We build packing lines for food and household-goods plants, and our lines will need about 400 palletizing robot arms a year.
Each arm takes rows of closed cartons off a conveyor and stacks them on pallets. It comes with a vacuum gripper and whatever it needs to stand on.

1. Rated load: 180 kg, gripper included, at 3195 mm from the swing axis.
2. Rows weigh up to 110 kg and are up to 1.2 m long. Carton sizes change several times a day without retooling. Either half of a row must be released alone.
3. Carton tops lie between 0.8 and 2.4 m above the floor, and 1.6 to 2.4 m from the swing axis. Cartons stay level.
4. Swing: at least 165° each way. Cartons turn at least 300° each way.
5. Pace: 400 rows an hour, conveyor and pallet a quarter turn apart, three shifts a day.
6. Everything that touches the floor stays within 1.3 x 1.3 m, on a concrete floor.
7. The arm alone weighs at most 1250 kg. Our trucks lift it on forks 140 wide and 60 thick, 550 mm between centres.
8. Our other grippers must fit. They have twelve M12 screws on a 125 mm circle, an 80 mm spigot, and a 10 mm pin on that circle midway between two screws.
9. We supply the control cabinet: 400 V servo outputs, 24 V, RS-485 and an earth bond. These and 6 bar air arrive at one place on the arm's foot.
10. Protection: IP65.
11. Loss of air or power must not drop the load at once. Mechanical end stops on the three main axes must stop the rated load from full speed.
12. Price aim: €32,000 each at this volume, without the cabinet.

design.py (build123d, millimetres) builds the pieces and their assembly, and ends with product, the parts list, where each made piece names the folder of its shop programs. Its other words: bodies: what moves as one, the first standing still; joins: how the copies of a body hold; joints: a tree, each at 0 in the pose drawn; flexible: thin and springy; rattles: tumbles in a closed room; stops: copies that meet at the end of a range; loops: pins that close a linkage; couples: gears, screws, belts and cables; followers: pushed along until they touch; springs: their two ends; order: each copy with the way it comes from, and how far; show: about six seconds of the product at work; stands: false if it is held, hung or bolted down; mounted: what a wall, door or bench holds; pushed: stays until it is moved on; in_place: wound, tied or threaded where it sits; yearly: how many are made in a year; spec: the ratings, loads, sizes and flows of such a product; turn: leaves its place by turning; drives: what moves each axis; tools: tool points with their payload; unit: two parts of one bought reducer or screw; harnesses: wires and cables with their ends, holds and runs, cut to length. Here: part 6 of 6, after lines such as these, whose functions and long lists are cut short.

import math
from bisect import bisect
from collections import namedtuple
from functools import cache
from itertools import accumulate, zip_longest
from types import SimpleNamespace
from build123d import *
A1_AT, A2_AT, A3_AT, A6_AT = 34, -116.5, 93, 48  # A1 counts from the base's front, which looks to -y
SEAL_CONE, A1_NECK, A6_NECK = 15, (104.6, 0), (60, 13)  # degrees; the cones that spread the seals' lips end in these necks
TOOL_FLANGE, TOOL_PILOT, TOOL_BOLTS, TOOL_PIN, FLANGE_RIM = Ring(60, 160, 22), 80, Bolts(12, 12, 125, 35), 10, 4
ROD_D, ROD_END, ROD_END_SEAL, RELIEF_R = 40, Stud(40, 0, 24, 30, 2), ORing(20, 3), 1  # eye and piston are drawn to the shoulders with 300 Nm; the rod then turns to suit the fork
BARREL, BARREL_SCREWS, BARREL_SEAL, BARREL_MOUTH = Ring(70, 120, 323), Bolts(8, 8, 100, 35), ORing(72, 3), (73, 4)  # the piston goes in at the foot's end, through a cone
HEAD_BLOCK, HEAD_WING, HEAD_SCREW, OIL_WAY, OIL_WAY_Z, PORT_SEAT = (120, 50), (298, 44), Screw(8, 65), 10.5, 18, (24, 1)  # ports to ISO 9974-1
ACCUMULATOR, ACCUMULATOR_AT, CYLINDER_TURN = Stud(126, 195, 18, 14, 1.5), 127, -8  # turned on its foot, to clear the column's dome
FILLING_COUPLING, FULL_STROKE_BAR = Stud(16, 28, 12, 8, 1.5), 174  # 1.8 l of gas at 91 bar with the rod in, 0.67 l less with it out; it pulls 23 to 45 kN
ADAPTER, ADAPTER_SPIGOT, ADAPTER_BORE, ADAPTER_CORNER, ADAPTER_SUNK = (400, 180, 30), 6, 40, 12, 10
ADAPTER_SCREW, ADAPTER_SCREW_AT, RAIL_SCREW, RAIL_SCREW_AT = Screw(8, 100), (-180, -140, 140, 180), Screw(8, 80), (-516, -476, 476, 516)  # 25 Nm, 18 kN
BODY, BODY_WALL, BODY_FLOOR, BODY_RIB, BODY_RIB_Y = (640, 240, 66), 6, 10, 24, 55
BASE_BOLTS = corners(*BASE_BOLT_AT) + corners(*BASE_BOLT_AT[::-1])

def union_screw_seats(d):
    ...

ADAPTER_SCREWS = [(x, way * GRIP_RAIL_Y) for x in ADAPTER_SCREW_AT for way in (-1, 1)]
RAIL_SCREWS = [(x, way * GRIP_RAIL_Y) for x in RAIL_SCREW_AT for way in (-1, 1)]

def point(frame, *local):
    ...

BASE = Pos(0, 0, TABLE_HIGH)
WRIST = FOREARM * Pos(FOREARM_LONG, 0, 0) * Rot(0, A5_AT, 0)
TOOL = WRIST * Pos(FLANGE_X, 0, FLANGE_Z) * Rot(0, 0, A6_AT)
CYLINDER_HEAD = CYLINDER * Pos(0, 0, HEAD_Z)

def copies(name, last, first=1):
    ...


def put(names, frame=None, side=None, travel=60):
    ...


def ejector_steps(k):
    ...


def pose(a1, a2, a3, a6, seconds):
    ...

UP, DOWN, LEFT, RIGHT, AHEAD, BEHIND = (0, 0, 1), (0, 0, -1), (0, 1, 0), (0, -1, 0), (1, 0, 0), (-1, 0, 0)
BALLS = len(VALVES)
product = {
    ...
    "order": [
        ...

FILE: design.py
        # The table is anchored first, and a crane lowers the robot onto its pins
        put("@table", BASE, DOWN), *[put(f"Base {part}-{k}", BASE, UP, 100) for k in range(1, len(BASE_BOLTS) + 1) for part in ("washer", "bolt")],
        {"group": "adapter", "steps": [put("Gripper adapter-1"), put("Tool dowel-1", TOOL, UP)]}, put("@adapter", TOOL, DOWN),
        *[put(copies(f"Tool {part}", TOOL_BOLTS.count), TOOL, DOWN) for part in ("washer", "screw")],

        *[{"group": f"vacuum body {k}", "steps": [
            put(f"Vacuum body-{k}"), put(copies("Nut bar", 2 * k, 2 * k - 1), TOOL, AHEAD, BODY[0] + 10),
            *[put(names, TOOL, side) for j, side in ((2 * k - 1, AHEAD), (2 * k, BEHIND)) for names in (f"Cap gasket-{j}", f"End cap-{j}", copies("Cap screw", 4 * j, 4 * j - 3))],
            *[put(names, TOOL, DOWN) for names in (copies("Valve ball", k * BALLS, (k - 1) * BALLS + 1), f"Valve sheet-{k}", f"Foam pad-{k}")],
            put([f"Port O-ring-{k}", *copies("Ejector O-ring", 2 * k, 2 * k - 1)], TOOL, UP), put(outer_port, TOOL, UP),
            *ejector_steps(2 * k - 1), *ejector_steps(2 * k), put(copies("Ejector screw", 4 * k, 4 * k - 3), TOOL, UP, 80),
            put(f"Blanking plug-{k}", TOOL, outward)]} for k, outward, outer_port in ((1, BEHIND, "Port plug-1"), (2, AHEAD, "Vacuum gauge-1"))],
        {"group": "gripper", "steps": [
            put("Gripper rail-2"), put("Cable saddle-7", TOOL, RIGHT), put("Saddle screw-7", TOOL, RIGHT),
            put("@vacuum body 1", TOOL, DOWN, 100), put("@vacuum body 2", TOOL, DOWN, 200), put("Gripper rail-1", TOOL, UP), put("Cable saddle-8", TOOL, UP), put("Saddle screw-8", TOOL, UP),
            put(copies("Rail washer", len(RAIL_SCREWS)), TOOL, UP), put(copies("Rail screw", len(RAIL_SCREWS)), TOOL, UP, 100), put("Valve block-1", TOOL, UP, 80), put(copies("Valve block screw", 2), TOOL, UP, 80)]},
        put("@gripper", TOOL, DOWN), *[put(f"Adapter {part}-{k}", TOOL, UP, travel) for k in range(1, len(ADAPTER_SCREWS) + 1) for part, travel in (("washer", 15), ("screw", ADAPTER_SCREW.long + ADAPTER_SUNK - 1))],
        # The gripper's lines are drawn up through the A6 tube and plugged under the union before it goes in.
        put(["Union rotor-1", "Union housing-1"], WRIST, UP, 300), put("Union screw-1", WRIST, UP, 100),
        *[put(name, TOOL * seat.location, UP, 10) for name, seat in zip(copies("Set screw", 2), union_screw_seats(A6_NECK[0]))],
    ],
    "show": [pose(-40, -45, 112, 130, 2), pose(-40, -30, 108, 130, 0.7), pose(-40, -62, 112, 130, 0.9), pose(75, -55, 85, -75, 1.8), pose(75, -22, 78, -75, 1),
             pose(A1_AT, A2_AT, A3_AT, A6_AT, 1.6)],
    "stands": False, "mounted": copies("Table foot", 4),
    "spec": {"grams": (1093 + 1000 + 50) * 1000,  # the robot's own mass, and estimates for the table and the gripper
             "ip": 65, "mates": [["Tool flange-1", f"PCD {TOOL_BOLTS.circle}"]], "loads": [{"in": "Balancer barrel-1", "bar": FULL_STROKE_BAR}],
             "flows": [{"of": "oil", "bar": FULL_STROKE_BAR, "in": point(CYLINDER_HEAD, ACCUMULATOR_AT, 0, OIL_WAY_Z), "out": point(CYLINDER_HEAD, (ROD_D + BARREL.bore) / 4, 0, -30), "bore": 6}]},
}
